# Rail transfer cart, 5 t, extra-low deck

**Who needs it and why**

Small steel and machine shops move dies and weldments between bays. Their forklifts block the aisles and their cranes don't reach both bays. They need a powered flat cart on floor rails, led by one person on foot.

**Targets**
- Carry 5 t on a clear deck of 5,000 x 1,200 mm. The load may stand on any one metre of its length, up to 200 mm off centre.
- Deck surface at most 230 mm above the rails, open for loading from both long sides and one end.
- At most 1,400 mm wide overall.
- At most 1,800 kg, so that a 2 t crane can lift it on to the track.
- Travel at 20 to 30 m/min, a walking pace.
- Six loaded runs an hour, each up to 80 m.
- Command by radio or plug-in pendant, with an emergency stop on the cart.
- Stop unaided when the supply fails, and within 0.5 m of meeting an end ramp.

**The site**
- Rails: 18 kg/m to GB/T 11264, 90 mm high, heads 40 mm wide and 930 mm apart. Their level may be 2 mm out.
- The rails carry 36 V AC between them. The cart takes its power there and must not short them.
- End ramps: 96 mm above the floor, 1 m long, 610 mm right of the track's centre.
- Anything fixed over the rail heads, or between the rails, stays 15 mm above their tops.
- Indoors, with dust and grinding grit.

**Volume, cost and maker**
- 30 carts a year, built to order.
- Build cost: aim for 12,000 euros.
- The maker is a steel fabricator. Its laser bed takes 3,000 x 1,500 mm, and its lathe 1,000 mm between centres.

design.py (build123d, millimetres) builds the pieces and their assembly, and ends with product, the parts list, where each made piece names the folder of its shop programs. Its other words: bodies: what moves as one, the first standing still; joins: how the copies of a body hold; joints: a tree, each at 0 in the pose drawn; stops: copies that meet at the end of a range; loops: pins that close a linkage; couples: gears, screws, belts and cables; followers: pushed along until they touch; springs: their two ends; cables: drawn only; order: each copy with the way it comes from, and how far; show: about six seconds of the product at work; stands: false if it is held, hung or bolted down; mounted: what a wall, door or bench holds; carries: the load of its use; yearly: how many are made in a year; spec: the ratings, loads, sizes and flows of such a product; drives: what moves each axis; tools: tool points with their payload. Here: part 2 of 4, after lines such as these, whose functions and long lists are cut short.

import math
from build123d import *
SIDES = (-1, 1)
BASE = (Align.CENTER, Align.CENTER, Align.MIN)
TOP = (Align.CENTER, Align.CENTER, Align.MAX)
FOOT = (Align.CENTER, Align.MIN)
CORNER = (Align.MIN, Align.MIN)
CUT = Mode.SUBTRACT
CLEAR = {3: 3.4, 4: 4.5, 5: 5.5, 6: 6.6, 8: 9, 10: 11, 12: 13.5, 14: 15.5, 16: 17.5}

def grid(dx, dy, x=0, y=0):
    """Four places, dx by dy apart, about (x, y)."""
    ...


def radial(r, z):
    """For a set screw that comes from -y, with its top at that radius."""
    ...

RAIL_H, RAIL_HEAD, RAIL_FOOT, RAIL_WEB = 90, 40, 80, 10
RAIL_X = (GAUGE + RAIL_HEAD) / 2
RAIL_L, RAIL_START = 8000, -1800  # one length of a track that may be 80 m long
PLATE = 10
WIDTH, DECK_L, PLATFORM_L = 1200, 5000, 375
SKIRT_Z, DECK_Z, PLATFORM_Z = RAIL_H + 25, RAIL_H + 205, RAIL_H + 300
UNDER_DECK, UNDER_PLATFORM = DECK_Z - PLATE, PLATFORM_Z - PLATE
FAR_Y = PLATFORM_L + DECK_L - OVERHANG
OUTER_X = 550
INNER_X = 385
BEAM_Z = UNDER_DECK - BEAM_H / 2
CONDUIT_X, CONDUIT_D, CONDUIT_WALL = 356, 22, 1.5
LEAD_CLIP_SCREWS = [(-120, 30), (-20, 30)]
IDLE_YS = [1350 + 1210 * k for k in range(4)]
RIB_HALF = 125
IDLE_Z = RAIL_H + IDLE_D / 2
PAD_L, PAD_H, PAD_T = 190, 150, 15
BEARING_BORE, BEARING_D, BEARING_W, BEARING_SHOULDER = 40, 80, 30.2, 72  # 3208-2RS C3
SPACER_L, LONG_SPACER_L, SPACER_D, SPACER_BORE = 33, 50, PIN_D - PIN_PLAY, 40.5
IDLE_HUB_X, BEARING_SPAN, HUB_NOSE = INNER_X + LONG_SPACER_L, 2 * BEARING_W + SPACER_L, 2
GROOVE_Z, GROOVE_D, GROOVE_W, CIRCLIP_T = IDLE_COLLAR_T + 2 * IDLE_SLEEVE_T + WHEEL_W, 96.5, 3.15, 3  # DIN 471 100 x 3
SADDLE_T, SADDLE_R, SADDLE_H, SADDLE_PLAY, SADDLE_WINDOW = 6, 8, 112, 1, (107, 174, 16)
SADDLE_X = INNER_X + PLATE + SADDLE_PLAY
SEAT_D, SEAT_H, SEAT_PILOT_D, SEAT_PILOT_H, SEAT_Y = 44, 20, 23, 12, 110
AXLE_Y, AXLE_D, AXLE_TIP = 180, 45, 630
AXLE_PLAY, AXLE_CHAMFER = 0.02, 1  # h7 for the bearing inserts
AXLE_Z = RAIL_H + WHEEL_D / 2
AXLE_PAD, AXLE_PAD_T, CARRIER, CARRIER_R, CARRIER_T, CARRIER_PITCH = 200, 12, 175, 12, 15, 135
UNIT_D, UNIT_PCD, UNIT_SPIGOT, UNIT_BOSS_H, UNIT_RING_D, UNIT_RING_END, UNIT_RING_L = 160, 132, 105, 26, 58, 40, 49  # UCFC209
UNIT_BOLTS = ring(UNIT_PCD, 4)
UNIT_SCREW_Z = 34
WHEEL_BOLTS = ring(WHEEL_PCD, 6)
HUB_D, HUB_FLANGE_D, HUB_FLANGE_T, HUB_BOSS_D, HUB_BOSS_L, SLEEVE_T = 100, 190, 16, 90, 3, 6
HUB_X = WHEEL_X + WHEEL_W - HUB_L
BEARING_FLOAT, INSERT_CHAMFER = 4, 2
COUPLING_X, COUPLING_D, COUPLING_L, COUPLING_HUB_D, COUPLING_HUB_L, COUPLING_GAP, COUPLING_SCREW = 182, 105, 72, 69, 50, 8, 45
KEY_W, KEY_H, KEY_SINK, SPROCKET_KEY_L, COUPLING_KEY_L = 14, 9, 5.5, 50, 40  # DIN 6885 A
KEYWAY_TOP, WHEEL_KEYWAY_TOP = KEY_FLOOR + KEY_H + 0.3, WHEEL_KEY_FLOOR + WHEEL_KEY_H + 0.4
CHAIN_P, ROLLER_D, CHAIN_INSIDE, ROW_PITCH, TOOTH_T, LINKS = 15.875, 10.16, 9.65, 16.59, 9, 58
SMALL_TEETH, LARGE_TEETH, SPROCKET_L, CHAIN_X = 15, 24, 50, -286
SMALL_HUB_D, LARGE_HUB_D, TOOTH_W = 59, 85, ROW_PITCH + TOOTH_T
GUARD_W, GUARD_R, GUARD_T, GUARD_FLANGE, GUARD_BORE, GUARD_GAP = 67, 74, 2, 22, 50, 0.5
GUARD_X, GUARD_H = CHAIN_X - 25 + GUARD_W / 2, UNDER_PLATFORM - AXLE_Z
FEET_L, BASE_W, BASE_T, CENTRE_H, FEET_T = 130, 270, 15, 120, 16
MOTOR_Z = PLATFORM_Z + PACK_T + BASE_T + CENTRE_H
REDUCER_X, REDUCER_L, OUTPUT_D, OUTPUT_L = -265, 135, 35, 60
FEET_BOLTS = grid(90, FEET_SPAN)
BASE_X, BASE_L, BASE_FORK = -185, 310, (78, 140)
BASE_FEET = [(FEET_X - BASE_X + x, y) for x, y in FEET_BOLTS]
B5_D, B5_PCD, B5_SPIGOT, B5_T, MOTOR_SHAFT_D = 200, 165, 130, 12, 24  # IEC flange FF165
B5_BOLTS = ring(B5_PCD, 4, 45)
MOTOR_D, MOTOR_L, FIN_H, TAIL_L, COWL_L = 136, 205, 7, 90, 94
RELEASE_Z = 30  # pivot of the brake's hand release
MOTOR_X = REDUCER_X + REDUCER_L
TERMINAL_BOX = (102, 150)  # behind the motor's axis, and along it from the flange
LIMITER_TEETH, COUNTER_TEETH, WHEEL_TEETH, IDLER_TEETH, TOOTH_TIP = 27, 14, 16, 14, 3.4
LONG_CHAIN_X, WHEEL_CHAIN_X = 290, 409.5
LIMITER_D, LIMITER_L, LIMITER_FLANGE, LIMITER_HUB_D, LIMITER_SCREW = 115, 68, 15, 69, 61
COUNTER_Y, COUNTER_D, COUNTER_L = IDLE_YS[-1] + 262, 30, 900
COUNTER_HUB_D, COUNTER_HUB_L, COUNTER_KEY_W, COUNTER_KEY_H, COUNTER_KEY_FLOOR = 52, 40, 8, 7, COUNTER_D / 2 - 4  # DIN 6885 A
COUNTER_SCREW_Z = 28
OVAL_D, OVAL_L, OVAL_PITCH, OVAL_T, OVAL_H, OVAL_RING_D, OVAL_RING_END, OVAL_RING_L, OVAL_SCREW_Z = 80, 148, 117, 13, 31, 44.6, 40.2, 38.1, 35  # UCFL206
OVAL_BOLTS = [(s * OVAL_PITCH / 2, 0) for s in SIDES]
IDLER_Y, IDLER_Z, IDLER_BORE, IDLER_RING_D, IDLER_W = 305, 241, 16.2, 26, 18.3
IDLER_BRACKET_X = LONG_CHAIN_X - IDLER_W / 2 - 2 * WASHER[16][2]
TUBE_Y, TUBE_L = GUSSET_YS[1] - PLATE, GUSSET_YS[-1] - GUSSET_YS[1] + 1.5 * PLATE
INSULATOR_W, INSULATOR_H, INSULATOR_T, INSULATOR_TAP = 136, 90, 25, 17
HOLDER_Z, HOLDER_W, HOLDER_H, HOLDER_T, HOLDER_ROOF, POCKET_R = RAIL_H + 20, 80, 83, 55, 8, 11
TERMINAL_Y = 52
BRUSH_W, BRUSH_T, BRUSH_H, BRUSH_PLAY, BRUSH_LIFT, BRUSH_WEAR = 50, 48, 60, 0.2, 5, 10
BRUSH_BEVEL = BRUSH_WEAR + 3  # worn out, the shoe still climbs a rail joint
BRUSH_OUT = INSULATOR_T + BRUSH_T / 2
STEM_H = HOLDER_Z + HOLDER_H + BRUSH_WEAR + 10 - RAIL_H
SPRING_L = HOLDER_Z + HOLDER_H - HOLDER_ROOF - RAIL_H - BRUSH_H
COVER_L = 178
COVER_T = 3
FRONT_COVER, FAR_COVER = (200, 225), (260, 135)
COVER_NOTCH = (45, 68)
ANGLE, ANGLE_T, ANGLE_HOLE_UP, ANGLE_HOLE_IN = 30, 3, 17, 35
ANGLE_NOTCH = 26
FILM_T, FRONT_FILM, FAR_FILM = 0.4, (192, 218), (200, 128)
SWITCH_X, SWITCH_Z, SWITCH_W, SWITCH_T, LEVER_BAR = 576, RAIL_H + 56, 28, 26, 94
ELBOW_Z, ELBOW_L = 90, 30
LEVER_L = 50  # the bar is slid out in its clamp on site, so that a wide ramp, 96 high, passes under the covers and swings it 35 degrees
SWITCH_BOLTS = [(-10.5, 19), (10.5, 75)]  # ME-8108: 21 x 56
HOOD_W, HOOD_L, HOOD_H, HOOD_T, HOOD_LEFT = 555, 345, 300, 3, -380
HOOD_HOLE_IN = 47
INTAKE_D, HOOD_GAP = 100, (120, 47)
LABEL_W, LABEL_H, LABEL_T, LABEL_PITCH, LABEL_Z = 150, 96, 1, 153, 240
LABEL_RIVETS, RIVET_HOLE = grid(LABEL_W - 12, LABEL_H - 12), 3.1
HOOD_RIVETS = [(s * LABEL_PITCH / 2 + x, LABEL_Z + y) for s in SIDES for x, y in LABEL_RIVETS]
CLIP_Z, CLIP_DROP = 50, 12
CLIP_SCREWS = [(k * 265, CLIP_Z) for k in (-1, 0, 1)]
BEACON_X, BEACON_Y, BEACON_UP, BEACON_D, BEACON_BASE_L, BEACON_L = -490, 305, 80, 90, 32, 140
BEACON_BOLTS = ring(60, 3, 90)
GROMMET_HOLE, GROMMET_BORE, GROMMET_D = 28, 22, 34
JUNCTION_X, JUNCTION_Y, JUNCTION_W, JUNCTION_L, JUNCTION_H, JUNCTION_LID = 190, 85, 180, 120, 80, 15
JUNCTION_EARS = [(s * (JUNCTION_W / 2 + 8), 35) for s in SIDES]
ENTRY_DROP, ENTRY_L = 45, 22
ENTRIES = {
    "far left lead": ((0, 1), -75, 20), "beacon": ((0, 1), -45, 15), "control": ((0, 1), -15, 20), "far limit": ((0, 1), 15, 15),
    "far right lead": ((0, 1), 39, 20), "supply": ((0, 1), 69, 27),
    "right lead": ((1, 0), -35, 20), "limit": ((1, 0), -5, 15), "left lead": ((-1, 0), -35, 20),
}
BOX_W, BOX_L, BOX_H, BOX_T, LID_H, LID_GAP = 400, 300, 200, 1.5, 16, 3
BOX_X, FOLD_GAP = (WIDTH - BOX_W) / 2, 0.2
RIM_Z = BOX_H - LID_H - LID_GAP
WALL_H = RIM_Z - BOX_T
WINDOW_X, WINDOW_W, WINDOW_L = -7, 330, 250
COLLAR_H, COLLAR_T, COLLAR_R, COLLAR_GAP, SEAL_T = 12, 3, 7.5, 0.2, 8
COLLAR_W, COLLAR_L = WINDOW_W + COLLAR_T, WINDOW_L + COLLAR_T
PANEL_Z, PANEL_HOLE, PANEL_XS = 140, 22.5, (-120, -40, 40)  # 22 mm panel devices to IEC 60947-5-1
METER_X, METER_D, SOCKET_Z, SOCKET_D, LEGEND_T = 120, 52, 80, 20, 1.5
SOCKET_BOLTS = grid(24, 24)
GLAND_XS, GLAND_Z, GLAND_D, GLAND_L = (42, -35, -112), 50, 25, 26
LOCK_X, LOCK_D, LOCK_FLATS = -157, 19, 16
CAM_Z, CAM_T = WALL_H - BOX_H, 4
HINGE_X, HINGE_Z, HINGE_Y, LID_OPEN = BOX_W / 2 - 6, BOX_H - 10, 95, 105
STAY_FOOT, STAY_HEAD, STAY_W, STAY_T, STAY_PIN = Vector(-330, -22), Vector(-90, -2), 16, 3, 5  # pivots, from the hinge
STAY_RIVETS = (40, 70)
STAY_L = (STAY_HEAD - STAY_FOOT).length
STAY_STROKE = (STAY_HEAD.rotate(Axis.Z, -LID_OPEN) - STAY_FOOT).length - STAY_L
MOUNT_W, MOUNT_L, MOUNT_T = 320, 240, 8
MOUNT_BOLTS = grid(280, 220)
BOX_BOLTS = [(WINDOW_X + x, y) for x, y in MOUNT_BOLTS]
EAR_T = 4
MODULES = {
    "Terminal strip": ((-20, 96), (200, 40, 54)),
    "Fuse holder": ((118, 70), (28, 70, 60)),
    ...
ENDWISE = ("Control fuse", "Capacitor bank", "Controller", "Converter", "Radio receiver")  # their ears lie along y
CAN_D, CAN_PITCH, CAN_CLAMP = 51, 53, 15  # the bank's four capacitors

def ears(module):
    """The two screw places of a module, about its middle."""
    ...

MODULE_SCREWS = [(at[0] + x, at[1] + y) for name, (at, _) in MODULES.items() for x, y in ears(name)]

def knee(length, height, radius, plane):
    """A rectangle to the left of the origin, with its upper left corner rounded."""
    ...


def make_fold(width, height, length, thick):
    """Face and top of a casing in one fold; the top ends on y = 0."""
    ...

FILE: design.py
def make_front_cover():
    return make_fold(*FRONT_COVER, COVER_L, COVER_T)


def make_far_cover():
    return make_fold(*FAR_COVER, COVER_L, COVER_T)


def make_cover_side(height, notch=False):
    """The notch clears a limit switch."""
    with BuildPart() as side:
        extrude(knee(COVER_L - COVER_T, height - COVER_T, COVER_T, Plane.XY), COVER_T)
        if notch:
            Box(*COVER_NOTCH, COVER_T, align=(Align.MAX, Align.MIN, Align.MIN), mode=CUT)
    return side.part


def make_front_cover_side():
    return make_cover_side(FRONT_COVER[1])


def make_front_switch_side():
    return make_cover_side(FRONT_COVER[1], notch=True)


def make_far_cover_side():
    return make_cover_side(FAR_COVER[1])


def make_far_switch_side():
    return make_cover_side(FAR_COVER[1], notch=True)


def make_angle(length, hole_in):
    """Angle along x with its heel on the axis; the leg along z takes the two screws."""
    with BuildPart() as angle:
        with BuildSketch(Plane.YZ):
            Rectangle(ANGLE, ANGLE_T, align=CORNER)
            Rectangle(ANGLE_T, ANGLE, align=CORNER)
        extrude(amount=length / 2, both=True)
        with Locations(Plane.XZ):
            with Locations(*[(s * (length / 2 - hole_in), ANGLE_HOLE_UP) for s in SIDES]):
                Hole(CLEAR[6] / 2, ANGLE_T)
    return angle.part


def make_front_cover_angle():
    return make_angle(FRONT_COVER[0], ANGLE_HOLE_IN)


def make_far_cover_angle():
    return make_angle(FAR_COVER[0], ANGLE_HOLE_IN)


def make_far_switch_angle():
    """Its upright leg is cut back above the limit switch."""
    with BuildPart() as angle:
        add(make_far_cover_angle())
        with Locations((FAR_COVER[0] / 2 - ANGLE_NOTCH, 0, ANGLE_T)):
            Box(ANGLE_NOTCH, ANGLE_T, ANGLE, align=Align.MIN, mode=CUT)
    return angle.part


# ---------------------------------------------------------------- hood

def make_hood_side_angle():
    return make_angle(HOOD_L, HOOD_HOLE_IN)


def make_hood_back_angle():
    return make_angle(HOOD_W, HOOD_HOLE_IN)


def make_hood():
    return make_fold(HOOD_W, HOOD_H, HOOD_L, HOOD_T)


def make_hood_back():
    with BuildPart() as back:
        with BuildSketch():
            Rectangle(HOOD_W, HOOD_H - HOOD_T, align=FOOT)
        extrude(amount=HOOD_T)
        with Locations(*CLIP_SCREWS):
            Hole(3 / 2)
    return back.part


def hood_side():
    return knee(HOOD_L - 2 * HOOD_T, HOOD_H - HOOD_T, HOOD_T, Plane.XY)


def make_hood_right_side():
    """The motor's fan cowl stands close behind the round intake."""
    with BuildPart() as side:
        extrude(hood_side(), HOOD_T)
        with Locations((AXLE_Y + HOOD_T - HOOD_L, MOTOR_Z - PLATFORM_Z)):
            Hole(INTAKE_D / 2)
        with Locations((2 * HOOD_T - HOOD_L, 0)):
            Box(*HOOD_GAP, HOOD_T, align=Align.MIN, mode=CUT)
    return side.part


def make_hood_left_side():
    with BuildPart() as side:
        extrude(hood_side(), HOOD_T)
        with Locations(*[(x + HOOD_T - HOOD_L / 2, y) for x, y in HOOD_RIVETS]):
            Hole(RIVET_HOLE / 2)
    return side.part


def make_data_plate():
    with BuildPart() as plate:
        with BuildSketch():
            RectangleRounded(LABEL_W, LABEL_H, 2)
            with Locations(*LABEL_RIVETS):
                Circle(RIVET_HOLE / 2, mode=CUT)
        extrude(amount=LABEL_T)
    return plate.part


# ---------------------------------------------------------------- control box

BOX_PLAN = Plane((0, BOX_L / 2, 0), x_dir=(-1, 0, 0), z_dir=(0, 0, 1))
SOCKET_SCREWS = [(METER_X + x, SOCKET_Z + y) for x, y in SOCKET_BOLTS]
PANEL_HOLES = [*(((x, PANEL_Z), PANEL_HOLE) for x in PANEL_XS), ((METER_X, PANEL_Z), METER_D + 0.5), ((METER_X, SOCKET_Z), SOCKET_D + 0.5),
               *((at, CLEAR[3]) for at in SOCKET_SCREWS)]


def arch(width, height, radius, plane):
    """A rectangle that stands on the origin, with its upper corners rounded."""
    with BuildSketch(plane) as outline:
        Rectangle(width, height, align=FOOT)
        fillet(outline.vertices().group_by(Axis.Y)[-1], radius)
    return outline.sketch


def make_box_wall():
    """Left side, face and right side in one fold."""
    with BuildPart() as wall:
        extrude(arch(BOX_W, BOX_L, 2 * BOX_T, BOX_PLAN), WALL_H)
        extrude(arch(BOX_W - 2 * BOX_T, BOX_L - BOX_T, BOX_T, BOX_PLAN), WALL_H, mode=CUT)
        with Locations(Plane.XZ.offset(BOX_L / 2)):
            for at, d in PANEL_HOLES:
                with Locations(at):
                    Hole(d / 2, BOX_T)
    return wall.part


def make_box_floor():
    """Floor and back in one fold."""
    with BuildPart() as floor:
        extrude(arch(BOX_W - 2 * BOX_T, BOX_L - BOX_T, BOX_T, BOX_PLAN), WALL_H)
        fillet(floor.edges().filter_by(Axis.X).group_by(Axis.Y)[-1].sort_by(Axis.Z)[0], 2 * BOX_T)
        with BuildPart(mode=CUT) as room:
            with Locations((0, -BOX_T, BOX_T)):
                Box(BOX_W, BOX_L, BOX_H, align=BASE)
            fillet(room.edges().filter_by(Axis.X).group_by(Axis.Y)[-1].sort_by(Axis.Z)[0], BOX_T)
        with Locations(*BOX_BOLTS):
            Hole(CLEAR[6] / 2)
        with Locations(Plane.XZ.offset(-BOX_L / 2)):
            with Locations(*[(x, GLAND_Z) for x in GLAND_XS]):
                Cylinder(GLAND_D / 2 + 0.25, 2 * BOX_T, mode=CUT)
    return floor.part


def make_box_rim():
    with BuildPart() as rim:
        extrude(arch(BOX_W, BOX_L, 2 * BOX_T, BOX_PLAN), BOX_T)
        with BuildSketch():
            with Locations((WINDOW_X, 0)):
                RectangleRounded(WINDOW_W, WINDOW_L, 6)
        extrude(amount=BOX_T, mode=CUT)
    return rim.part


def make_box_collar():
    """Stands round the rim's window, and presses into the lid's seal. Its butt is welded shut, but drawn open"""
    with BuildPart() as collar:
        with BuildSketch():
            RectangleRounded(COLLAR_W + COLLAR_T, COLLAR_L + COLLAR_T, COLLAR_R + COLLAR_T / 2)
            RectangleRounded(COLLAR_W - COLLAR_T, COLLAR_L - COLLAR_T, COLLAR_R - COLLAR_T / 2, mode=CUT)
            Rectangle(COLLAR_GAP, COLLAR_L, align=FOOT, mode=CUT)
        extrude(amount=COLLAR_H)
    return collar.part


def make_box_lid():
    """A shallow tray, top on z = 0."""
    bend = 2 * BOX_T
    with BuildPart() as lid:
        Box(BOX_W, BOX_L, LID_H, align=TOP)
        fillet(lid.edges().group_by(Axis.Z)[-1], bend)
        with BuildPart(mode=CUT) as room:
            with Locations((0, 0, -BOX_T)):
                Box(BOX_W - 2 * BOX_T, BOX_L - 2 * BOX_T, LID_H, align=TOP)
            fillet(room.edges().group_by(Axis.Z)[-1], BOX_T)
        with Locations(*grid(BOX_W, BOX_L)):
            Box(2 * bend, 2 * bend, 2 * (bend + 1), mode=CUT)
        with Locations(*grid(BOX_W, BOX_L - 2 * BOX_T - FOLD_GAP)):
            Box(2 * BOX_T, FOLD_GAP, 2 * LID_H, mode=CUT)
        extrude(lock_hole(LOCK_X, 0.3), -BOX_T, mode=CUT)
    return lid.part


def lock_hole(x=0, play=0):
    """The double-D section of a 19 mm cam lock."""
    with BuildSketch() as section:
        with Locations((x, 0)):
            Circle((LOCK_D + play) / 2)
            Rectangle(2 * LOCK_D, LOCK_FLATS + play, mode=Mode.INTERSECT)
    return section.sketch


def make_mounting_plate():
    with BuildPart() as plate:
        with BuildSketch():
            RectangleRounded(MOUNT_W, MOUNT_L, 4)
            with Locations(*MOUNT_BOLTS):
                Circle(CLEAR[6] / 2, mode=CUT)
        extrude(amount=MOUNT_T)
        with Locations(*MODULE_SCREWS):
            Hole(4 / 2)
    return plate.part


# ---------------------------------------------------------------- standard parts

def make_hex_bolt(d, length):
    flats, head = {6: (10, 4), 8: (13, 5.3), 10: (16, 6.4), 12: (18, 7.5), 16: (24, 10)}[d]
    with BuildPart() as bolt:
        with BuildSketch():
            RegularPolygon(flats / 2, 6, major_radius=False)
        extrude(amount=head)
        Cylinder(d / 2, length, align=TOP)
    return bolt.part


def make_cap_screw(d, length):
    head, key = {4: (7, 3), 6: (10, 5), 14: (21, 12)}[d]
    with BuildPart() as screw:
        Cylinder(head / 2, d, align=BASE)
        Cylinder(d / 2, length, align=TOP)
        with BuildSketch(Plane.XY.offset(d)):
            RegularPolygon(key / 2, 6, major_radius=False)
        extrude(amount=-d / 2, mode=CUT)
    return screw.part


def make_pan_screw(d, length):
    head, high = {3: (5.6, 2.4), 4: (8, 3.1), 5: (9.5, 3.7), 6: (12, 4.6)}[d]
    with BuildPart() as screw:
        Cylinder(head / 2, high, align=BASE)
        fillet(screw.edges().sort_by(Axis.Z)[-1], high / 2)
        Cylinder(d / 2, length, align=TOP)
        with BuildSketch(Plane.XY.offset(high)):
            Rectangle(d, d / 5)
            Rectangle(d / 5, d)
        extrude(amount=-high / 2, mode=CUT)
    return screw.part


def make_set_screw(d, length):
    with BuildPart() as screw:
        Cylinder(d / 2, length, align=TOP)
        with BuildSketch():
            RegularPolygon(d / 4, 6, major_radius=False)
        extrude(amount=-0.4 * length, mode=CUT)
    return screw.part


def make_nut(d, flats, height):
    with BuildPart() as nut:
        with BuildSketch():
            RegularPolygon(flats / 2, 6, major_radius=False)
            Circle(d / 2, mode=CUT)
        extrude(amount=height)
    return nut.part


def make_ring(bore, d, height):
    with BuildPart() as part:
        Cylinder(d / 2, height, align=BASE)
        Hole(bore / 2)
    return part.part


def make_circlip():
    with BuildPart() as clip:
        with BuildSketch():
            Circle(GROOVE_D / 2 + 9)
            Circle(GROOVE_D / 2, mode=CUT)
            Rectangle(8, GROOVE_D, align=FOOT, mode=CUT)
            with Locations(*[(s * 9, GROOVE_D / 2 + 4) for s in SIDES]):
                Circle(3.5 / 2, mode=CUT)
        extrude(amount=CIRCLIP_T)
    return clip.part


def make_rivet():
    grip = LABEL_T + HOOD_T
    with BuildPart() as rivet:
        Cylinder(2.6, grip + 3.6)
        fillet(rivet.edges().filter_by(GeomType.CIRCLE), 1.7)
        Cylinder(3, grip, mode=CUT)
        Cylinder(1.5, grip)
    with BuildPart() as placed:
        with Locations((0, 0, -grip / 2)):
            add(rivet.part)
    return placed.part


def make_key(w, h, length):
    with BuildPart() as key:
        with BuildSketch():
            SlotOverall(length, w)
        extrude(amount=h)
    return key.part


# ---------------------------------------------------------------- bought mechanics

def make_rail():
    with BuildPart() as rail:
        with BuildSketch(Plane.XZ) as section:
            Polygon((0, 0), (RAIL_FOOT / 2, 0), (RAIL_FOOT / 2, 7), (RAIL_WEB / 2, 16), (RAIL_WEB / 2, 60), (RAIL_HEAD / 2, 65),
                    (RAIL_HEAD / 2, RAIL_H), (0, RAIL_H), align=None)
            mirror(about=Plane.YZ)
            fillet(section.vertices().group_by(Axis.Y)[-1].filter_by(lambda v: abs(v.X) > 1), 7)
        extrude(amount=-RAIL_L)
    return rail.part


def make_flange_bearing():
    """UCFC209 housing with the insert's outer ring, on its mounting face."""
    with BuildPart() as housing:
        Cylinder(UNIT_D / 2, 14, align=BASE)
        Cylinder(UNIT_SPIGOT / 2 - 0.03, 12, align=TOP)
        with BuildSketch():
            Circle(51)
            with Locations(*UNIT_BOLTS):
                Circle(13.9)
            Rectangle(UNIT_PCD, 24)
            Rectangle(24, UNIT_PCD)
        extrude(amount=UNIT_BOSS_H)
        Hole(UNIT_RING_D / 2 + 0.05)
        with Locations((0, 0, UNIT_BOSS_H)):
            Hole(40, 3)
        with Locations(*UNIT_BOLTS):
            Hole(16 / 2)
        with Locations(Plane((0, 0, 20), z_dir=(1, -1, 0)).offset(50)):
            Cylinder(3.5, 14, align=BASE)  # grease nipple
    return housing.part


def make_bearing_insert():
    with BuildPart() as insert:
        with Locations((0, 0, UNIT_RING_END)):
            Cylinder(UNIT_RING_D / 2, UNIT_RING_L, align=TOP)
        with Locations(Plane.YX.offset(UNIT_RING_L - UNIT_RING_END)):
            CounterSinkHole(AXLE_D / 2, AXLE_D / 2 + INSERT_CHAMFER, counter_sink_angle=90)
        with Locations(Plane((0, -UNIT_RING_D / 2, UNIT_SCREW_Z), z_dir=(0, -1, 0))):
            Hole(8 / 2, UNIT_RING_D / 2)
    return insert.part

def make_coupling():
    """A rigid hub, which carries the cross shaft and the sleeve, and on the axle a hub whose crowned teeth slide in that sleeve. They are drawn
    as one about its middle; the keyways lie on +y, the set screws on -y."""
    half = COUPLING_GAP / 2 + COUPLING_HUB_L
    with BuildPart() as coupling:
        Cylinder(COUPLING_D / 2, COUPLING_L)
        chamfer(coupling.edges().filter_by(GeomType.CIRCLE), 3)
        Cylinder(COUPLING_HUB_D / 2, 2 * half)
        Cylinder(COUPLING_HUB_D / 2, COUPLING_GAP, mode=CUT)
        with BuildSketch():
            Circle(AXLE_D / 2)
            Rectangle(KEY_W, KEYWAY_TOP, align=FOOT)
        extrude(amount=half, both=True, mode=CUT)
        with Locations(*[radial(COUPLING_HUB_D / 2, s * COUPLING_SCREW) for s in SIDES]):
            Hole(8 / 2, COUPLING_HUB_D / 2)
    return coupling.part


def pitch_radius(teeth):
    return CHAIN_P / 2 / math.sin(math.pi / teeth)


def toothed(teeth, gap_at=90):
    """One row of a bought sprocket, with a gap at that angle."""
    r = pitch_radius(teeth)
    with BuildSketch() as row:
        Circle(r + TOOTH_TIP)
        with PolarLocations(r, teeth, gap_at):
            Circle(ROLLER_D / 2 + 0.1, mode=CUT)
            Polygon((-2.5, -4.4), (6, -9), (6, 9), (-2.5, 4.4), align=None, mode=CUT)
    return row.sketch


def make_sprocket(teeth, hub_d, bore, key_w, keyway_top, screw):
    """A gap lies on +y, above the keyway; the set screw bears on the shaft from -y."""
    row = toothed(teeth)
    with BuildPart() as sprocket:
        with BuildSketch(Plane.XY, Plane.XY.offset(ROW_PITCH)):
            add(row)
        extrude(amount=TOOTH_T)
        Cylinder(hub_d / 2, SPROCKET_L, align=BASE)
        with BuildSketch():
            Circle(bore / 2)
            Rectangle(key_w, keyway_top, align=FOOT)
        extrude(amount=SPROCKET_L, mode=CUT)
        with Locations(Plane((0, -hub_d / 2, SPROCKET_L - 12), z_dir=(0, -1, 0))):
            Hole(screw / 2, hub_d / 2)
    return sprocket.part


def make_axle_sprocket():
    return make_sprocket(LARGE_TEETH, LARGE_HUB_D, AXLE_D, KEY_W, KEYWAY_TOP, 10)


def make_motor_sprocket():
    return make_sprocket(SMALL_TEETH, SMALL_HUB_D, OUTPUT_D, 10, OUTPUT_D / 2 + 3.3, 8)


def roller_places():
    """The chain's rollers in turn, about the axle, with the motor's sprocket straight above."""
    small, large, apart = pitch_radius(SMALL_TEETH), pitch_radius(LARGE_TEETH), MOTOR_Z - AXLE_Z
    lean = math.asin((large - small) / apart)
    wrap, span = SMALL_TEETH * (math.pi / 2 - lean) / math.tau, apart * math.cos(lean) / CHAIN_P
    half = []
    for k in range(LINKS // 2 + 1):
        if k <= wrap:
            half.append((small * math.sin(math.tau * k / SMALL_TEETH), apart + small * math.cos(math.tau * k / SMALL_TEETH)))
        elif k <= wrap + span:
            run = (k - wrap) * CHAIN_P
            half.append((small * math.cos(lean) + run * math.sin(lean), apart + small * math.sin(lean) - run * math.cos(lean)))
        else:
            turn = math.tau * (LINKS // 2 - k) / LARGE_TEETH
            half.append((large * math.sin(turn), -large * math.cos(turn)))
    return half + [(-x, y) for x, y in half[-2:0:-1]]


def make_chain(rollers, rows):
    links = [(Vector(a), Vector(b)) for a, b in zip(rollers, rollers[1:] + rollers[:1])]
    inner, outer = (ROW_PITCH - CHAIN_INSIDE) / 2, ((rows - 1) * ROW_PITCH + CHAIN_INSIDE) / 2
    plates = [(0, outer, 1.7), (1, outer + 1.7, 1.5), (0, inner - 1.7, 1.7), (1, 0, inner - 1.7)][:2 * rows]
    with BuildPart() as chain:
        with BuildSketch():
            with Locations(*rollers):
                Circle(ROLLER_D / 2)
        extrude(amount=outer, both=True)
        for first, inside, thick in plates:
            with BuildSketch(Plane.XY.offset(inside), Plane.XY.offset(-inside - thick)):
                for a, b in links[first::2]:
                    SlotCenterPoint((a + b) / 2, b, 14.6 - first)
            extrude(amount=thick)
    return chain.part


def chain_way(*wheels):
    """The rollers, as (y, z), of a chain that runs anticlockwise round wheels (y, z, teeth), and the angle of a gap on each wheel. A wheel outside
    the loop has negative teeth, and the first one has a gap on +y."""
    centres, radii = [Vector(y, z) for y, z, _ in wheels], [pitch_radius(teeth) for _, _, teeth in wheels]
    headings, spans = [], []
    for a, b, ra, rb in zip(centres, centres[1:] + centres[:1], radii, radii[1:] + radii[:1]):
        lean = math.asin((rb - ra) / (b - a).length)
        headings.append(math.degrees(math.atan2(b.Y - a.Y, b.X - a.X) - lean))
        spans.append((b - a).length * math.cos(lean))
    steps = [360 / teeth for _, _, teeth in wheels]
    wraps = [(headings[k] - headings[k - 1]) / step % abs(360 / step) for k, step in enumerate(steps)]
    pitch = sum(spans) / (round(sum(wraps) + sum(spans) / CHAIN_P) - sum(wraps))
    rollers, gaps, at = [], [], (90 - headings[-1]) / steps[0] % 1
    for k, (centre, r, step, wrap, span) in enumerate(zip(centres, radii, steps, wraps, spans)):
        gaps.append(headings[k - 1] + at * step - math.copysign(90, r))
        while at < wrap + span / pitch:
            heading = headings[k - 1] + min(at, wrap) * step
            rollers.append(centre + Vector(max(at - wrap, 0) * pitch, -r).rotate(Axis.Z, heading))
            at += 1
        at -= wrap + span / pitch
    return [(p.X, p.Y) for p in rollers], gaps


COUNTER_WHEEL = (COUNTER_Y, IDLE_Z, COUNTER_TEETH)
LONG_ROLLERS, (_, IDLER_GAP, LIMITER_GAP) = chain_way(COUNTER_WHEEL, (IDLER_Y, IDLER_Z, -IDLER_TEETH), (AXLE_Y, AXLE_Z, LIMITER_TEETH))
WHEEL_ROLLERS, _ = chain_way(COUNTER_WHEEL, (IDLE_YS[-1], IDLE_Z, WHEEL_TEETH))


def make_long_chain():
    # Inside each tube the chain is drawn as one long link, with a bar for its rollers and pins
    rollers = [Vector(y, z) for y, z in LONG_ROLLERS if not TUBE_Y < y < TUBE_Y + TUBE_L]
    links = make_chain(rollers, 1)
    with BuildPart() as chain:
        add(links)
        with BuildSketch():
            for a, b in zip(rollers, rollers[1:] + rollers[:1]):
                if (b - a).length > TUBE_L:
                    SlotCenterPoint((a + b) / 2, b, 8)
        extrude(amount=CHAIN_INSIDE / 2, both=True)
    return chain.part


def make_torque_limiter():
    """Disc springs and a nut clamp the platewheel between two linings; z from the hub's flange, with the keyway on +y."""
    row = toothed(LIMITER_TEETH, 180 - LIMITER_GAP)
    with BuildPart() as limiter:
        for d, length in ((LIMITER_D, 34), (105, 42), (95, 54), (LIMITER_HUB_D, LIMITER_L)):
            Cylinder(d / 2, length, align=BASE)
        with BuildSketch(Plane.XY.offset(LIMITER_FLANGE)):
            add(row)
        extrude(amount=TOOTH_T)
        with BuildSketch():
            Circle(AXLE_D / 2)
            Rectangle(KEY_W, KEYWAY_TOP, align=FOOT)
        extrude(amount=LIMITER_L, mode=CUT)
        with Locations(radial(LIMITER_HUB_D / 2, LIMITER_SCREW)):
            Hole(8 / 2, LIMITER_HUB_D / 2)
    return limiter.part


def make_idler_sprocket():
    """With the outer ring of its bearing."""
    row = toothed(IDLER_TEETH, 0)
    with BuildPart() as idler:
        extrude(row, TOOTH_T / 2, both=True)
        Cylinder(20, 12)
        Hole(IDLER_RING_D / 2 + 0.05)
    return idler.part


def make_countershaft():
    """Keyed shafting; the keyway lies on -y."""
    with BuildPart() as shaft:
        Cylinder((COUNTER_D - AXLE_PLAY) / 2, COUNTER_L)
        chamfer(shaft.edges().filter_by(GeomType.CIRCLE), AXLE_CHAMFER)
        with Locations((0, -COUNTER_KEY_FLOOR)):
            Box(COUNTER_KEY_W, COUNTER_KEY_H, COUNTER_L, align=(Align.CENTER, Align.MAX, Align.CENTER), mode=CUT)
    return shaft.part


def make_counter_sprocket():
    """A gap and the keyway lie on -y, where the set screw bears on the key."""
    row = toothed(COUNTER_TEETH, -90)
    with BuildPart() as sprocket:
        extrude(row, TOOTH_T)
        Cylinder(COUNTER_HUB_D / 2, COUNTER_HUB_L, align=BASE)
        with BuildSketch():
            Circle(COUNTER_D / 2)
            Rectangle(COUNTER_KEY_W, COUNTER_KEY_FLOOR + COUNTER_KEY_H + 0.3, align=(Align.CENTER, Align.MAX))
        extrude(amount=COUNTER_HUB_L, mode=CUT)
        with Locations(radial(COUNTER_HUB_D / 2, COUNTER_SCREW_Z)):
            Hole(6 / 2, COUNTER_HUB_D / 2)
    return sprocket.part


def make_counter_bearing():
    """UCFL206 housing with the insert's outer ring, on its mounting face."""
    with BuildPart() as housing:
        with BuildSketch():
            Polygon((-OVAL_PITCH / 2 - 6, -14), (0, -OVAL_D / 2), (OVAL_PITCH / 2 + 6, -14), (OVAL_PITCH / 2 + 6, 14), (0, OVAL_D / 2),
                    (-OVAL_PITCH / 2 - 6, 14), align=None)
            SlotOverall(OVAL_L, OVAL_L - OVAL_PITCH)
        extrude(amount=OVAL_T)
        Cylinder(OVAL_D / 2, OVAL_H, align=BASE)
        with Locations(radial(OVAL_D / 2, 20)):
            Cylinder(3.5, 20)  # grease nipple
        Hole(OVAL_RING_D / 2 + 0.05)
        with Locations(*OVAL_BOLTS):
            Hole(16 / 2)
    return housing.part


def make_counter_insert():
    with BuildPart() as insert:
        with Locations((0, 0, OVAL_RING_END)):
            Cylinder(OVAL_RING_D / 2, OVAL_RING_L, align=TOP)
        Hole(COUNTER_D / 2)
        with Locations(radial(OVAL_RING_D / 2, OVAL_SCREW_Z)):
            Hole(6 / 2, OVAL_RING_D / 2)
    return insert.part


def make_reducer_case():
    """z along the axis from the output face, y up."""
    with BuildPart() as case:
        with BuildSketch(Plane.XZ):
            Polygon((OUTPUT_D / 2 + 0.05, 0), (45, 0), (45, 20), (68, 62), (B5_D / 2, 72), (B5_D / 2, REDUCER_L), (OUTPUT_D / 2 + 0.05, REDUCER_L), align=None)
        revolve(axis=Axis.Z)
        with Locations((0, -CENTRE_H, REDUCER_L - FEET_L / 2)):
            Box(BASE_W, FEET_T, FEET_L, align=(Align.CENTER, Align.MIN, Align.CENTER))
            Box(70, CENTRE_H - 30, FEET_L - 20, align=(Align.CENTER, Align.MIN, Align.CENTER))
        with Locations((0, B5_D / 2, 104)):
            Cylinder(8, 24, rotation=(90, 0, 0))  # oil filler and breather
        with Locations((0, 0, REDUCER_L)):
            Hole(B5_SPIGOT / 2, REDUCER_L - 72)
            with Locations(*B5_BOLTS):
                Hole(10 / 2, 24)
        with Locations(*[(y, -CENTRE_H + FEET_T / 2, REDUCER_L - FEET_L / 2 + x) for x, y in FEET_BOLTS]):
            Cylinder(CLEAR[12] / 2, FEET_T, rotation=(90, 0, 0), mode=CUT)
    return case.part


def make_reducer_output():
    with BuildPart() as shaft:
        with Locations((0, 0, -OUTPUT_L)):
            Cylinder(OUTPUT_D / 2, OUTPUT_L + 84, align=BASE)
        with Locations((0, 0, 72.1)):
            Cylinder(B5_SPIGOT / 2 - 3, 12, align=BASE)
        chamfer(shaft.edges().sort_by(Axis.Z)[0], 1)
        with BuildSketch(Plane((0, OUTPUT_D / 2 - 5, CHAIN_X + TOOTH_W / 2 - SPROCKET_L / 2 - REDUCER_X), x_dir=(0, 0, 1), z_dir=(0, 1, 0))):
            SlotOverall(SPROCKET_KEY_L, 10)
        extrude(amount=8, mode=CUT)
    return shaft.part


def make_reducer_input():
    """The eccentric with its cycloid discs, bored for the motor's shaft."""
    with BuildPart() as eccentric:
        with Locations((0, 0, 84.2)):
            Cylinder(22, 46, align=BASE)
        with Locations((2, 0, 84.2), (-2, 0, 98)):
            Cylinder(B5_SPIGOT / 2 - 3, 13, align=BASE)
        with BuildSketch(Plane.XY.offset(REDUCER_L)):
            Circle(MOTOR_SHAFT_D / 2)
            Rectangle(8, MOTOR_SHAFT_D / 2 + 3.3, align=FOOT)
        extrude(amount=-51, mode=CUT)
    return eccentric.part


def make_motor_stator():
    """z along the axis from the flange's face, y up; the terminal box looks toward the deck."""
    with BuildPart() as stator:
        Cylinder(B5_D / 2, B5_T, align=BASE)
        Cylinder(B5_SPIGOT / 2 - 0.03, 3.5, align=TOP)
        Cylinder(MOTOR_D / 2, MOTOR_L, align=BASE)
        with BuildSketch(Plane.XY.offset(45)):
            with PolarLocations(MOTOR_D / 2, 16, 11.25):
                Rectangle(2 * FIN_H, 3)
        extrude(amount=MOTOR_L - 45)
        with Locations((TERMINAL_BOX[0] - 6, 0, TERMINAL_BOX[1])):
            Box(64, 80, 80)
        with Locations((TERMINAL_BOX[0], -40, TERMINAL_BOX[1])):
            Cylinder(13, 36, rotation=(90, 0, 0))
        with Locations((0, MOTOR_D / 2, 37)):  # lifting eye, over the geared motor's centre of mass
            Cylinder(12, 16, rotation=(90, 0, 0))
            with Locations((0, 23)):
                Torus(17.5, 5)
        Hole(MOTOR_SHAFT_D / 2 + 0.55)
        with Locations((0, 0, 20)):
            Cylinder(41, MOTOR_L - 40, align=BASE, mode=CUT)
        with Locations(*B5_BOLTS):
            Cylinder(12 / 2, B5_T, align=BASE, mode=CUT)
    return stator.part


def make_motor_rotor():
    with BuildPart() as rotor:
        Cylinder(MOTOR_SHAFT_D / 2 + 0.007, 50, align=TOP)  # k6
        Cylinder(MOTOR_SHAFT_D / 2 + 0.5, MOTOR_L + TAIL_L, align=BASE)
        with Locations((0, 0, 20.1)):
            Cylinder(18, MOTOR_L - 40.2, align=BASE)
        with Locations((0, 0, 32)):
            Cylinder(40, 115, align=BASE)  # armature
        with Locations((0, 0, 150)):
            Cylinder(28, 32, align=BASE)  # commutator
        with BuildSketch(Plane((0, MOTOR_SHAFT_D / 2 - 4, -25), x_dir=(0, 0, 1), z_dir=(0, 1, 0))):
            SlotOverall(40, 8)
        extrude(amount=7, mode=CUT)
    return rotor.part


def make_brake_disc():
    """Friction disc on its toothed hub; z from the motor's end shield."""
    with BuildPart() as disc:
        with Locations((0, 0, 0.1)):
            Cylinder(46, 9.8, align=BASE)
            Cylinder(19, 18, align=BASE)
        Hole(MOTOR_SHAFT_D / 2 + 0.5)
    return disc.part


def make_brake_plate():
    with BuildPart() as plate:
        with BuildSketch(Plane.XY.offset(10)):
            Circle(60)
            Circle(22, mode=CUT)
            with PolarLocations(55, 4, 45):
                Circle(4, mode=CUT)
        extrude(amount=8)
    return plate.part


def make_brake_coil():
    """Coil housing on four posts; its springs close the brake when the current fails."""
    with BuildPart() as coil:
        with Locations((0, 0, 18.3)):
            Cylinder(60, 24, align=BASE)
        Hole(22)
        with PolarLocations(55, 4, 45):
            Cylinder(4, 20, align=BASE)
        with Locations(*[Plane((0, s * 60, RELEASE_Z), z_dir=(0, s, 0)) for s in SIDES]):
            Hole(3.05, 7)
    return coil.part


def make_brake_lever():
    """Yoke and handle of the hand release, about its pivot. It has no latch: let go, it is thrown back by the brake's own springs."""
    with BuildPart() as lever:
        with BuildSketch():
            Circle(66)
            Circle(63, mode=CUT)
            with Locations((6, 0)):
                Rectangle(80, 140, align=(Align.MAX, Align.CENTER), mode=Mode.INTERSECT)
        extrude(amount=6, both=True)
        with Locations(*[Plane((0, s * 64, 0), z_dir=(0, s, 0)) for s in SIDES]):
            Cylinder(3, 10, align=TOP)
        with Locations(Plane((-64, 0, 0), z_dir=(-1, 0, 0))):
            Cylinder(4, 80, align=BASE)
    return lever.part


def make_fan():
    with BuildPart() as fan:
        with Locations((0, 0, TAIL_L - 20)):
            Cylinder(60, 3, align=BASE)
            Cylinder(19, 20, align=BASE)
            with PolarLocations(38, 8):
                Box(42, 2.5, 20, align=BASE)
        Hole(MOTOR_SHAFT_D / 2 + 0.5)
    return fan.part


def make_fan_cowl():
    """One half: it sits on the fins and leads the air between them, and lifts off for the brake's air gap to be set."""
    with BuildPart() as cowl:
        with Locations((0, 0, -10)):
            Cylinder(MOTOR_D / 2 + FIN_H + 1.5, COWL_L + 10, align=BASE)
            Cylinder(MOTOR_D / 2 + FIN_H, COWL_L + 8.5, align=BASE, mode=CUT)
        split(bisect_by=Plane.ZX)
        with BuildSketch(Plane.XY.offset(COWL_L)):
            with PolarLocations(42, 8, 11.25, 180):
                SlotOverall(38, 8)
        extrude(amount=-2, mode=CUT)
        with Locations((0, 0, RELEASE_Z + 6)):
            Box(2 * MOTOR_D, 10, 26, mode=CUT)  # for the brake's lever and lead
    return cowl.part


# ---------------------------------------------------------------- bought electrics

def make_brush():
    """Carbon shoe with a brass stem, whose collar stops it against the holder's roof."""
    with BuildPart() as brush:
        Box(BRUSH_W - BRUSH_PLAY, BRUSH_T - BRUSH_PLAY, BRUSH_H, align=BASE)
        chamfer(brush.edges().filter_by(Axis.X).group_by(Axis.Z)[0], BRUSH_BEVEL)
        Cylinder(7.5, BRUSH_H + SPRING_L - BRUSH_LIFT, align=BASE)
        Cylinder(6 / 2, STEM_H, align=BASE)
    return brush.part


def make_cable_lug():
    with BuildPart() as lug:
        with BuildSketch():
            with Locations((0, 6)):
                SlotOverall(26, 13, rotation=90)
        extrude(amount=2)
        with Locations((0, 20, 5)):
            Cylinder(5, 16, rotation=(90, 0, 0))
        Hole(CLEAR[6] / 2)
    return lug.part


def make_limit_switch():
    """Hangs head down, with an elbow gland in its cable entry; the origin lies on the lever's axis, which runs along x."""
    with BuildPart() as switch:
        with Locations((0, 0, -12)):
            Box(SWITCH_W, SWITCH_T, 92, align=BASE)
        Cylinder(9, ELBOW_Z + 8, align=BASE)
        with Locations(Plane((0, 0, ELBOW_Z), z_dir=(-1, 0, 0))):
            Cylinder(7.5, ELBOW_L, align=BASE)
        with Locations(Plane.YZ):
            Cylinder(9, WIDTH / 2 + 2 - SWITCH_X, align=BASE)
            with Locations((0, 0, WIDTH / 2 + 2 - SWITCH_X)):
                Hole(3.55, 18)
        with Locations(Plane.XZ):
            with Locations(*SWITCH_BOLTS):
                Hole(CLEAR[4] / 2)
    return switch.part


def make_limit_lever():
    out = WIDTH / 2 + 2.1 - SWITCH_X
    with BuildPart() as lever:
        with BuildSketch(Plane.YZ.offset(out)):
            with Locations((0, LEVER_BAR / 2 - LEVER_L - 5)):
                SlotOverall(LEVER_BAR, 12, rotation=90)
                with Locations((0, 7)):
                    SlotOverall(LEVER_BAR - 28, 4, rotation=90, mode=CUT)
        extrude(amount=3)
        with Locations(Plane.YZ.offset(out)):
            Cylinder(3.5, 17, align=TOP)
            Cylinder(5, 8, align=BASE)
            with Locations((0, -LEVER_L, 3)):
                Cylinder(9, 8, align=BASE)
    return lever.part


def make_beacon_base():
    with BuildPart() as base:
        Cylinder(BEACON_D / 2, BEACON_BASE_L, align=BASE)
        Cylinder(6, 85, align=BASE)
        with Locations((0, 0, 88)):
            Sphere(14)
        with Locations(Plane.YX):
            with Locations(*[(y, x) for x, y in BEACON_BOLTS]):
                Hole(5 / 2, 12)
    return base.part


def make_beacon_lens():
    with BuildPart() as lens:
        with Locations((0, 0, BEACON_BASE_L)):
            Cone(BEACON_D / 2 - 1, BEACON_D / 2 - 3, BEACON_L - BEACON_BASE_L, align=BASE)
        fillet(lens.edges().sort_by(Axis.Z)[-1], 8)
        with Locations((0, 0, BEACON_BASE_L)):
            Cylinder(BEACON_D / 2 + 1, 12, align=BASE)
            Cone(BEACON_D / 2 - 4, BEACON_D / 2 - 7, BEACON_L - BEACON_BASE_L - 4, align=BASE, mode=CUT)
    return lens.part


def make_cable_clip(d, screw):
    with BuildPart() as clip:
        with Locations((0, -3, 0)):
            Box(10, 18, 1.5, align=BASE)
        with Locations((0, -CLIP_DROP, d / 2 + 1.5)):
            Cylinder(d / 2 + 1.4, 10, rotation=(0, 90, 0))
            Cylinder(d / 2 + 0.3, 10, rotation=(0, 90, 0), mode=CUT)
        Hole(CLEAR[screw] / 2)
    return clip.part


def make_conduit_bush():
    """Its ribs grip in the tube's bore."""
    with BuildPart() as bush:
        Cylinder(12, 2, align=BASE)
        Cylinder(CONDUIT_D / 2 - CONDUIT_WALL + 0.04, PLATE - 1, align=TOP)
        Hole(8)
    return bush.part


def make_grommet():
    with BuildPart() as grommet:
        Cylinder(GROMMET_HOLE / 2, PLATE)
        with Locations(*[(0, 0, s * (PLATE / 2 + 1.5)) for s in SIDES]):
            Cylinder(GROMMET_D / 2, 3)
        Hole(GROMMET_BORE / 2)
    return grommet.part


def entry(name):
    """The place of a gland on the junction box, which hangs from z = 0."""
    (u, v), at, _ = ENTRIES[name]
    return Plane((u * JUNCTION_W / 2 + abs(v) * at, v * JUNCTION_L / 2 + abs(u) * at, -ENTRY_DROP), z_dir=(u, v, 0)).location


def make_junction_box():
    """Hangs under the platform with its lid down, where the end plate's arch lets a hand in."""
    with BuildPart() as box:
        with BuildSketch():
            RectangleRounded(JUNCTION_W, JUNCTION_L, 6)
        extrude(amount=-JUNCTION_H)
        with BuildSketch(Plane.XY.offset(JUNCTION_LID - JUNCTION_H)):
            Rectangle(JUNCTION_W, JUNCTION_L)
            RectangleRounded(JUNCTION_W - 2, JUNCTION_L - 2, 5, mode=CUT)
        extrude(amount=1, mode=CUT)
        with Locations(*[(x, y, -JUNCTION_H) for x, y in grid(JUNCTION_W - 16, JUNCTION_L - 16)]):
            Cylinder(4, 2, align=TOP)
        with Locations(*JUNCTION_EARS):
            Box(18, 20, EAR_T, align=TOP)
            Hole(CLEAR[5] / 2)
        for name, (_, _, flats) in ENTRIES.items():
            with BuildSketch(entry(name)):
                RegularPolygon(flats / 2, 6, major_radius=False)
            extrude(amount=ENTRY_L)
    return box.part


def make_film(size):
    with BuildPart() as film:
        with BuildSketch():
            Rectangle(*size, align=FOOT)
        extrude(amount=FILM_T)
    return film.part


def make_legend_plate():
    with BuildPart() as plate:
        with BuildSketch():
            with Locations((0, 7.5)):
                RectangleRounded(31, 46, 2)
            Circle(PANEL_HOLE / 2, mode=CUT)
        extrude(amount=LEGEND_T)
    return plate.part


def make_switch_head():
    """Bezel and threaded shank of a 22 mm panel device; z out of the panel."""
    with BuildPart() as head:
        Cylinder(14.5, 11, align=BASE)
        chamfer(head.edges().sort_by(Axis.Z)[-1], 1.5)
        Cylinder(11, 16, align=TOP)
        with Locations((0, 0, 11)):
            Hole(8.05, 18)
    return head.part


def make_contact_block():
    with BuildPart() as block:
        Box(30, 40, 18, align=TOP)
        Box(22, 34, 46, align=TOP)
        Hole(11, 15)
    return block.part


def make_switch_key():
    """The lock's barrel with its key, and the spare key on their ring."""
    with BuildPart() as key:
        with Locations((0, 0, -6.9)):
            Cylinder(8, 29, align=BASE)
        with BuildSketch(Plane.YZ):
            with Locations((0, 24)):
                Rectangle(8, 8)
            with Locations((0, 36)):
                RectangleRounded(20, 20, 5)
            with Locations((-13, 40)):
                Circle(8)
                Circle(6.5, mode=CUT)
            with Locations((-28, 40)):
                RectangleRounded(20, 18, 5)
            with Locations((-50, 40)):
                Rectangle(28, 7)
        extrude(amount=1, both=True)
    return key.part


def make_stop_mushroom():
    with BuildPart() as mushroom:
        with Locations((0, 0, 19)):
            Cylinder(20, 12, align=BASE)
        fillet(mushroom.edges().sort_by(Axis.Z)[-1], 6)
        with Locations((0, 0, -3)):
            Cylinder(8, 24, align=BASE)
    return mushroom.part


def make_selector_knob():
    with BuildPart() as knob:
        with Locations((0, 0, -6.9)):
            Cylinder(8, 20, align=BASE)
        with BuildSketch(Plane.XY.offset(11.1)):
            Circle(11.5)
        extrude(amount=5)
        with BuildSketch(Plane.XY.offset(16.1)):
            SlotOverall(26, 7, rotation=45)
        extrude(amount=12)
    return knob.part


def make_meter():
    with BuildPart() as meter:
        Cylinder(28.5, 5, align=BASE)
        fillet(meter.edges().sort_by(Axis.Z)[-1], 2)
        Cylinder(METER_D / 2, 40, align=TOP)
        with Locations((0, 0, 5)):
            Hole(23, 1.5)
    return meter.part


def make_pendant_socket():
    with BuildPart() as socket:
        with BuildSketch():
            RectangleRounded(32, 32, 4)
            with Locations(*SOCKET_BOLTS):
                Circle(CLEAR[3] / 2, mode=CUT)
        extrude(amount=3)
        Cylinder(11, 20, align=BASE)
        Cylinder(SOCKET_D / 2, 14, align=TOP)
        with Locations((0, 0, 20)):
            Hole(9, 10)
        with PolarLocations(4.5, 4):
            Cylinder(1, 17, align=BASE)
    return socket.part


def make_gland():
    with BuildPart() as gland:
        with BuildSketch():
            RegularPolygon(15, 6, major_radius=False)
        extrude(amount=14)
        Cylinder(14, GLAND_L, align=BASE)
        fillet(gland.edges().sort_by(Axis.Z)[-1], 5)
        Cylinder(GLAND_D / 2, 10, align=TOP)
        Hole(7.5)
    return gland.part


def make_lock_body():
    with BuildPart() as body:
        Cylinder(14, 3, align=BASE)
        chamfer(body.edges().sort_by(Axis.Z)[-1], 1.5)
        extrude(lock_hole(), -18)
        Hole(6.05)
    return body.part


def make_lock_barrel():
    with BuildPart() as barrel:
        with Locations((0, 0, CAM_Z)):
            Cylinder(6, 3 - CAM_Z, align=BASE)
            Box(7, 7, CAM_T - 0.2, align=TOP)
        with Locations((0, 0, 3)):
            Box(8, 2, 8, mode=CUT)
        with Locations(Plane.YX.offset(CAM_T - 0.2 - CAM_Z)):
            Hole(4 / 2, 10)
    return barrel.part


def make_lock_cam():
    """Its ramps draw the lid down on the seal."""
    with BuildPart() as cam:
        with BuildSketch():
            with Locations((-10, 0)):
                SlotOverall(36, 16)
            Rectangle(7, 7, mode=CUT)
        extrude(amount=-CAM_T)
        with BuildSketch(Plane.YZ.offset(-10)):
            Polygon((2, 0), (8, 1 - CAM_T), (8, 0), align=None)
            mirror(about=Plane.YZ)
        extrude(amount=-20, mode=CUT)
    return cam.part


def make_hinge_post():
    """The box's half of a concealed hinge, about its pin along y."""
    with BuildPart() as post:
        with BuildSketch(Plane.XZ):
            Circle(4)
            Polygon((0, 2), (-20, 2), (-20, RIM_Z - HINGE_Z), (-13, RIM_Z - HINGE_Z), (-13, -2), (0, -2), align=None)
        extrude(amount=8, both=True)
        Cylinder(2, 40, rotation=(90, 0, 0))
    return post.part


def make_hinge_leaf():
    top = BOX_H - BOX_T - HINGE_Z
    with BuildPart() as leaf:
        with BuildSketch(Plane.XZ):
            Circle(4)
            Polygon((2.5, 0), (2.5, top), (-18, top), (-18, top - 3), (-4, top - 3), (-4, 0), align=None)
            Circle(2.05, mode=CUT)
        extrude(amount=20, both=True)
        Box(60, 16.2, 30, mode=CUT)
        with Locations((-12, 0, top)):
            Box(12, 40, 3, align=TOP)
    return leaf.part


def stay_layer(k):
    """The stay's foot, arm, slide and head lie side by side."""
    return Plane.XY.offset(k * (STAY_T + 0.2))


def stay_rivets(places, k, to):
    """Rivets that stand in layer k, and reach through its neighbour to a head."""
    middle, way = k * (STAY_T + 0.2) + STAY_T / 2, to - k
    with BuildPart() as rivets:
        with Locations(*[(x, 0, middle + way * (STAY_T / 2 + 0.2)) for x in places]):
            Cylinder(STAY_PIN / 2, 2 * STAY_T + 0.4)
            with Locations((0, 0, way * (STAY_T + 0.7))):
                Cylinder(4.5, 1)
    return rivets.part


def make_stay_foot():
    with BuildPart() as foot:
        with BuildSketch(stay_layer(0)):
            with Locations((0, -STAY_W / 2)):
                Rectangle(30, STAY_W / 2 - STAY_FOOT.Y, align=FOOT)
        extrude(amount=STAY_T)
        add(stay_rivets([0], 0, 1))
    return foot.part


def make_stay_arm():
    """The end of its slot stops the lid."""
    first, last = STAY_RIVETS[0], STAY_RIVETS[1] + STAY_STROKE - 0.05
    with BuildPart() as arm:
        with BuildSketch(stay_layer(1)):
            SlotCenterPoint((last / 2 + 3, 0), (0, 0), STAY_W)
            Circle(STAY_PIN / 2 + 0.05, mode=CUT)
            SlotCenterPoint(((first + last) / 2, 0), (first, 0), STAY_PIN + 0.1, mode=CUT)
        extrude(amount=STAY_T)
    return arm.part


def make_stay_slide():
    with BuildPart() as slide:
        with BuildSketch(stay_layer(2)):
            SlotCenterPoint(((STAY_RIVETS[0] + STAY_L) / 2, 0), (STAY_L, 0), STAY_W)
            with Locations((STAY_L, 0)):
                Circle(STAY_PIN / 2 + 0.05, mode=CUT)
        extrude(amount=STAY_T)
        add(stay_rivets(STAY_RIVETS, 2, 1))
    return slide.part


def make_stay_head():
    with BuildPart() as head:
        with BuildSketch(stay_layer(3)):
            with Locations((0, -STAY_W / 2)):
                Rectangle(30, STAY_W / 2 + BOX_H - BOX_T - HINGE_Z - STAY_HEAD.Y, align=FOOT)
        extrude(amount=STAY_T)
        add(stay_rivets([0], 3, 2))
    return head.part


def make_lid_seal():
    with BuildPart() as seal:
        with BuildSketch():
            RectangleRounded(WINDOW_W + 18, WINDOW_L + 18, 14)
            RectangleRounded(WINDOW_W - 2, WINDOW_L - 2, 4, mode=CUT)
        extrude(amount=SEAL_T)
    return seal.part


def make_module(name, terminals):
    """A bought module on two ears, with its terminal studs."""
    w, length, h = MODULES[name][1]
    with BuildPart() as module:
        with BuildSketch():
            RectangleRounded(w, length, 3)
        extrude(amount=h - 6)
        with BuildSketch():
            RectangleRounded(*((20, length + 24) if name in ENDWISE else (w + 24, 20)), 3)
            with Locations(*ears(name)):
                Circle(CLEAR[4] / 2, mode=CUT)
        extrude(amount=EAR_T)
        with Locations(*[(x, y, h) for x, y in terminals]):
            Cylinder(4, 6, align=TOP)
    return module.part


def make_capacitor_bank():
    """Four cans between their clamp and their bus plate."""
    w, length, h = MODULES["Capacitor bank"][1]
    with BuildPart() as bank:
        add(make_module("Capacitor bank", TERMINALS["Capacitor bank"].values()))
        with BuildSketch(Plane.XY.offset(CAN_CLAMP)):
            Rectangle(w, length)
            with Locations(*grid(CAN_PITCH, CAN_PITCH)):
                Circle(CAN_D / 2, mode=CUT)
        extrude(amount=h - CAN_CLAMP - 9, mode=CUT)
    return bank.part


# Terminal studs of each module, about its middle
TERMINALS = {
    "Terminal strip": {"L1": (92, -8), "L2": (76, -8), "A2": (32, -8), "A1": (12, -8), "heat out": (48, -8), "heat in": (62, -8), "brake": (-8, -8),
                       "beacon": (-22, -8), "ahead in": (-36, -8), "back in": (-50, -8), "ahead out": (-64, -8), "back out": (-78, -8), "0 V": (-92, -8)},
    "Fuse holder": {"in": (0, 26), "out": (0, -26)},
    "Control fuse": {"in": (-7, -7), "out": (7, 7)},
    "Rectifier": {"AC1": (20, 36), "AC2": (-20, 36), "+": (-20, 14), "-": (-20, -8)},
    "Capacitor bank": {"+": (36, 30), "-": (36, -10)},
    "Main contactor": {"in": (-16, -18), "out": (16, -18), "coil": (18, 18), "coil 0": (6, 8), "aux in": (-6, 18), "aux out": (-18, 8)},
    "Controller": {"B+": (30, 40), "B-": (0, -24), "M+": (6, 48), "M-": (-14, 10), "ahead": (-22, 52), "back": (-34, 52)},
    "Reversing contactor": {"+": (28, -18), "-": (0, -18), "A2": (32, 10), "A1": (16, 2), "aux in": (32, -4), "aux out": (4, 18),
                            "ahead": (-12, 10), "back": (-26, 18), "coils 0": (-32, -10)},
    "Converter": {"+": (-12, 6), "-": (-12, -20), "24 V": (8, -10), "0 V": (8, 28)},
    "Radio receiver": {"24 V": (-7, 0), "ahead": (7, -2), "back": (7, -24), "stop": (7, 10), "0 V": (-7, 14), "aerial": (-7, 26)},
    "Stop relay": {"radio": (-16, -7), "ahead": (-5, -7), "back": (5, -7), "pendant": (16, -7),
                   "coil": (-16, 7), "ahead out": (-5, 7), "back out": (5, 7), "0 V": (16, 7)},
}


# ---------------------------------------------------------------- places

def facing(at, way, up=(0, 0, 1)):
    """A place whose z points that way, with y up."""
    return Plane(at, x_dir=Vector(up).cross(Vector(way)), z_dir=way).location


def outward(side, x, y, z):
    return facing((side * x, y, z), (side, 0, 0))


def inward(side, x, y, z):
    return facing((side * x, y, z), (-side, 0, 0))


def along(x, y=0, z=0):
    """For a plate that stands along the cart, with its left face at x."""
    return facing((x, y, z), (1, 0, 0))


def across(y, x=0, z=0):
    """For a plate that stands across the cart, with its back at y."""
    return facing((x, y, z), (0, -1, 0))


def web_at(side, x, y=0, z=0):
    return along(side * x - PLATE / 2, y, z)


def rib_at(side, y, thick):
    return facing((side * OUTER_X, y + side * thick / 2, UNDER_DECK), (0, -side, 0))


def beam_at(y):
    """The channel's flanges point away from the nearest idle wheel."""
    turned = any(0 < wheel - y <= RIB_HALF for wheel in IDLE_YS)
    return Pos(0, y + (PLATE if turned else -PLATE) / 2, BEAM_Z) * Rot(0, 0, 180 * turned) * Rot(-90, 0, 0)


WEB_XS = (INNER_X + PLATE / 2, OUTER_X - PLATE / 2)

IDLERS = [(s, y, IDLE_Z) for y in IDLE_YS for s in SIDES]
SPRUNG, FAR_PAIR = IDLERS[:-2], IDLERS[-2:]
COILS = [(s * RAIL_X, y + e * SEAT_Y) for s, y, _ in SPRUNG for e in SIDES]
PIN_ENDS = [*(inward(s, SADDLE_X - SPACER_L, y, z) for s, y, z in SPRUNG), *(inward(s, INNER_X - PAD_T, y, z) for s, y, z in FAR_PAIR)]
SPACER_ROWS = [(IDLE_HUB_X + BEARING_W, IDLERS), (SADDLE_X + SADDLE_T, SPRUNG), (SADDLE_X - SPACER_L, SPRUNG)]
ENDS = [(-1, 0, FRONT_COVER), (1, FAR_Y, FAR_COVER)]
CORNERS = [(s, e, y, cover) for e, y, cover in ENDS for s in SIDES]
PADS = [place for s in SIDES for place in (outward(s, OUTER_X, AXLE_Y, AXLE_Z), inward(s, INNER_X, AXLE_Y, AXLE_Z))]
UNITS = [pad * Pos(0, 0, AXLE_PAD_T + CARRIER_T) for pad in PADS]
INSERTS = [unit * Rot(0, 0, 45) for unit in UNITS]
HUBS = [outward(s, HUB_X, AXLE_Y, AXLE_Z) * Rot(0, 0, 90) for s in SIDES]
AXLES = [Pos(0, AXLE_Y, AXLE_Z) * Rot(0, 0, 90 - 90 * s) for s in SIDES]
COUPLINGS = [outward(s, COUPLING_X, AXLE_Y, AXLE_Z) for s in SIDES]
BUSHES = [hub * Pos(x, y, HUB_BOSS_L) * Rot(180, 0, 0) for hub in HUBS for x, y in WHEEL_BOLTS]
AXLE_SPROCKET = along(CHAIN_X - TOOTH_W / 2, AXLE_Y, AXLE_Z)
MOTOR_SPROCKET = facing((CHAIN_X + TOOTH_W / 2, AXLE_Y, MOTOR_Z), (-1, 0, 0))
LIMITER = inward(1, LONG_CHAIN_X + TOOTH_T / 2 + LIMITER_FLANGE, AXLE_Y, AXLE_Z)
IDLER = along(LONG_CHAIN_X, IDLER_Y, IDLER_Z)
IDLER_NUT = inward(1, IDLER_BRACKET_X - PLATE, IDLER_Y, IDLER_Z)
COUNTER_SEATS = [(-1, WHEEL_CHAIN_X), (1, WHEEL_CHAIN_X), (1, LONG_CHAIN_X)]
COUNTER_SPROCKETS = [facing((s * (x - TOOTH_T / 2), COUNTER_Y, IDLE_Z), (s, 0, 0), (0, -1, 0)) for s, x in COUNTER_SEATS]
OVALS = [inward(s, INNER_X, COUNTER_Y, IDLE_Z) for s in SIDES]
OVAL_HEADS = [oval * Pos(x, y, -PLATE) * Rot(180, 0, 0) for oval in OVALS for x, y in OVAL_BOLTS]
OVAL_NUTS = [oval * Pos(x, y, OVAL_T) for oval in OVALS for x, y in OVAL_BOLTS]
WHEEL_SPROCKETS = [inward(s, IDLE_HUB_X, y, z) for s, y, z in FAR_PAIR]
REDUCER, MOTOR, BRAKE = (along(x, AXLE_Y, MOTOR_Z) for x in (REDUCER_X, MOTOR_X, MOTOR_X + MOTOR_L))
BASE_TOP = Pos(BASE_X, AXLE_Y, MOTOR_Z - CENTRE_H)
PACKS = [Pos(BASE_X, AXLE_Y, PLATFORM_Z) * Rot(0, 0, 90 - 90 * s) for s in SIDES]
FEET = [BASE_TOP * Pos(x, y, FEET_T) for x, y in BASE_FEET]
GUARDS = [Pos(GUARD_X, AXLE_Y + s * GUARD_GAP, AXLE_Z) * Rot(0, 0, 180 * (s > 0)) for s in SIDES]
LEAD_CLIPS = [facing((x, y, UNDER_PLATFORM), (0, 0, -1), (0, 1, 0)) for x, y in LEAD_CLIP_SCREWS]
COLLECTORS = [facing((s * RAIL_X, y, HOLDER_Z), (0, e, 0)) for s, e, y, _ in CORNERS]
BRUSHES = [(s * RAIL_X, y + e * BRUSH_OUT) for s, e, y, _ in CORNERS]
LUGS = [c * Pos(0, TERMINAL_Y, INSULATOR_T + HOLDER_T) * Rot(0, 0, -90 * s * (e > 0)) for c, (s, e, _, _) in zip(COLLECTORS, CORNERS)]
COVERS = [Pos(s * (WIDTH - w) / 2, y, SKIRT_Z) * Rot(0, 0, 180 * (e > 0)) for s, e, y, (w, _) in CORNERS]
COVER_SIDES = [place * along(s * (w - COVER_T) / 2 - COVER_T / 2) for place, (_, _, _, (w, _)) in zip(COVERS, CORNERS) for s in SIDES]
SWITCHES = [(SWITCH_X, y + e * SWITCH_T / 2, SWITCH_Z) for e, y, _ in ENDS]
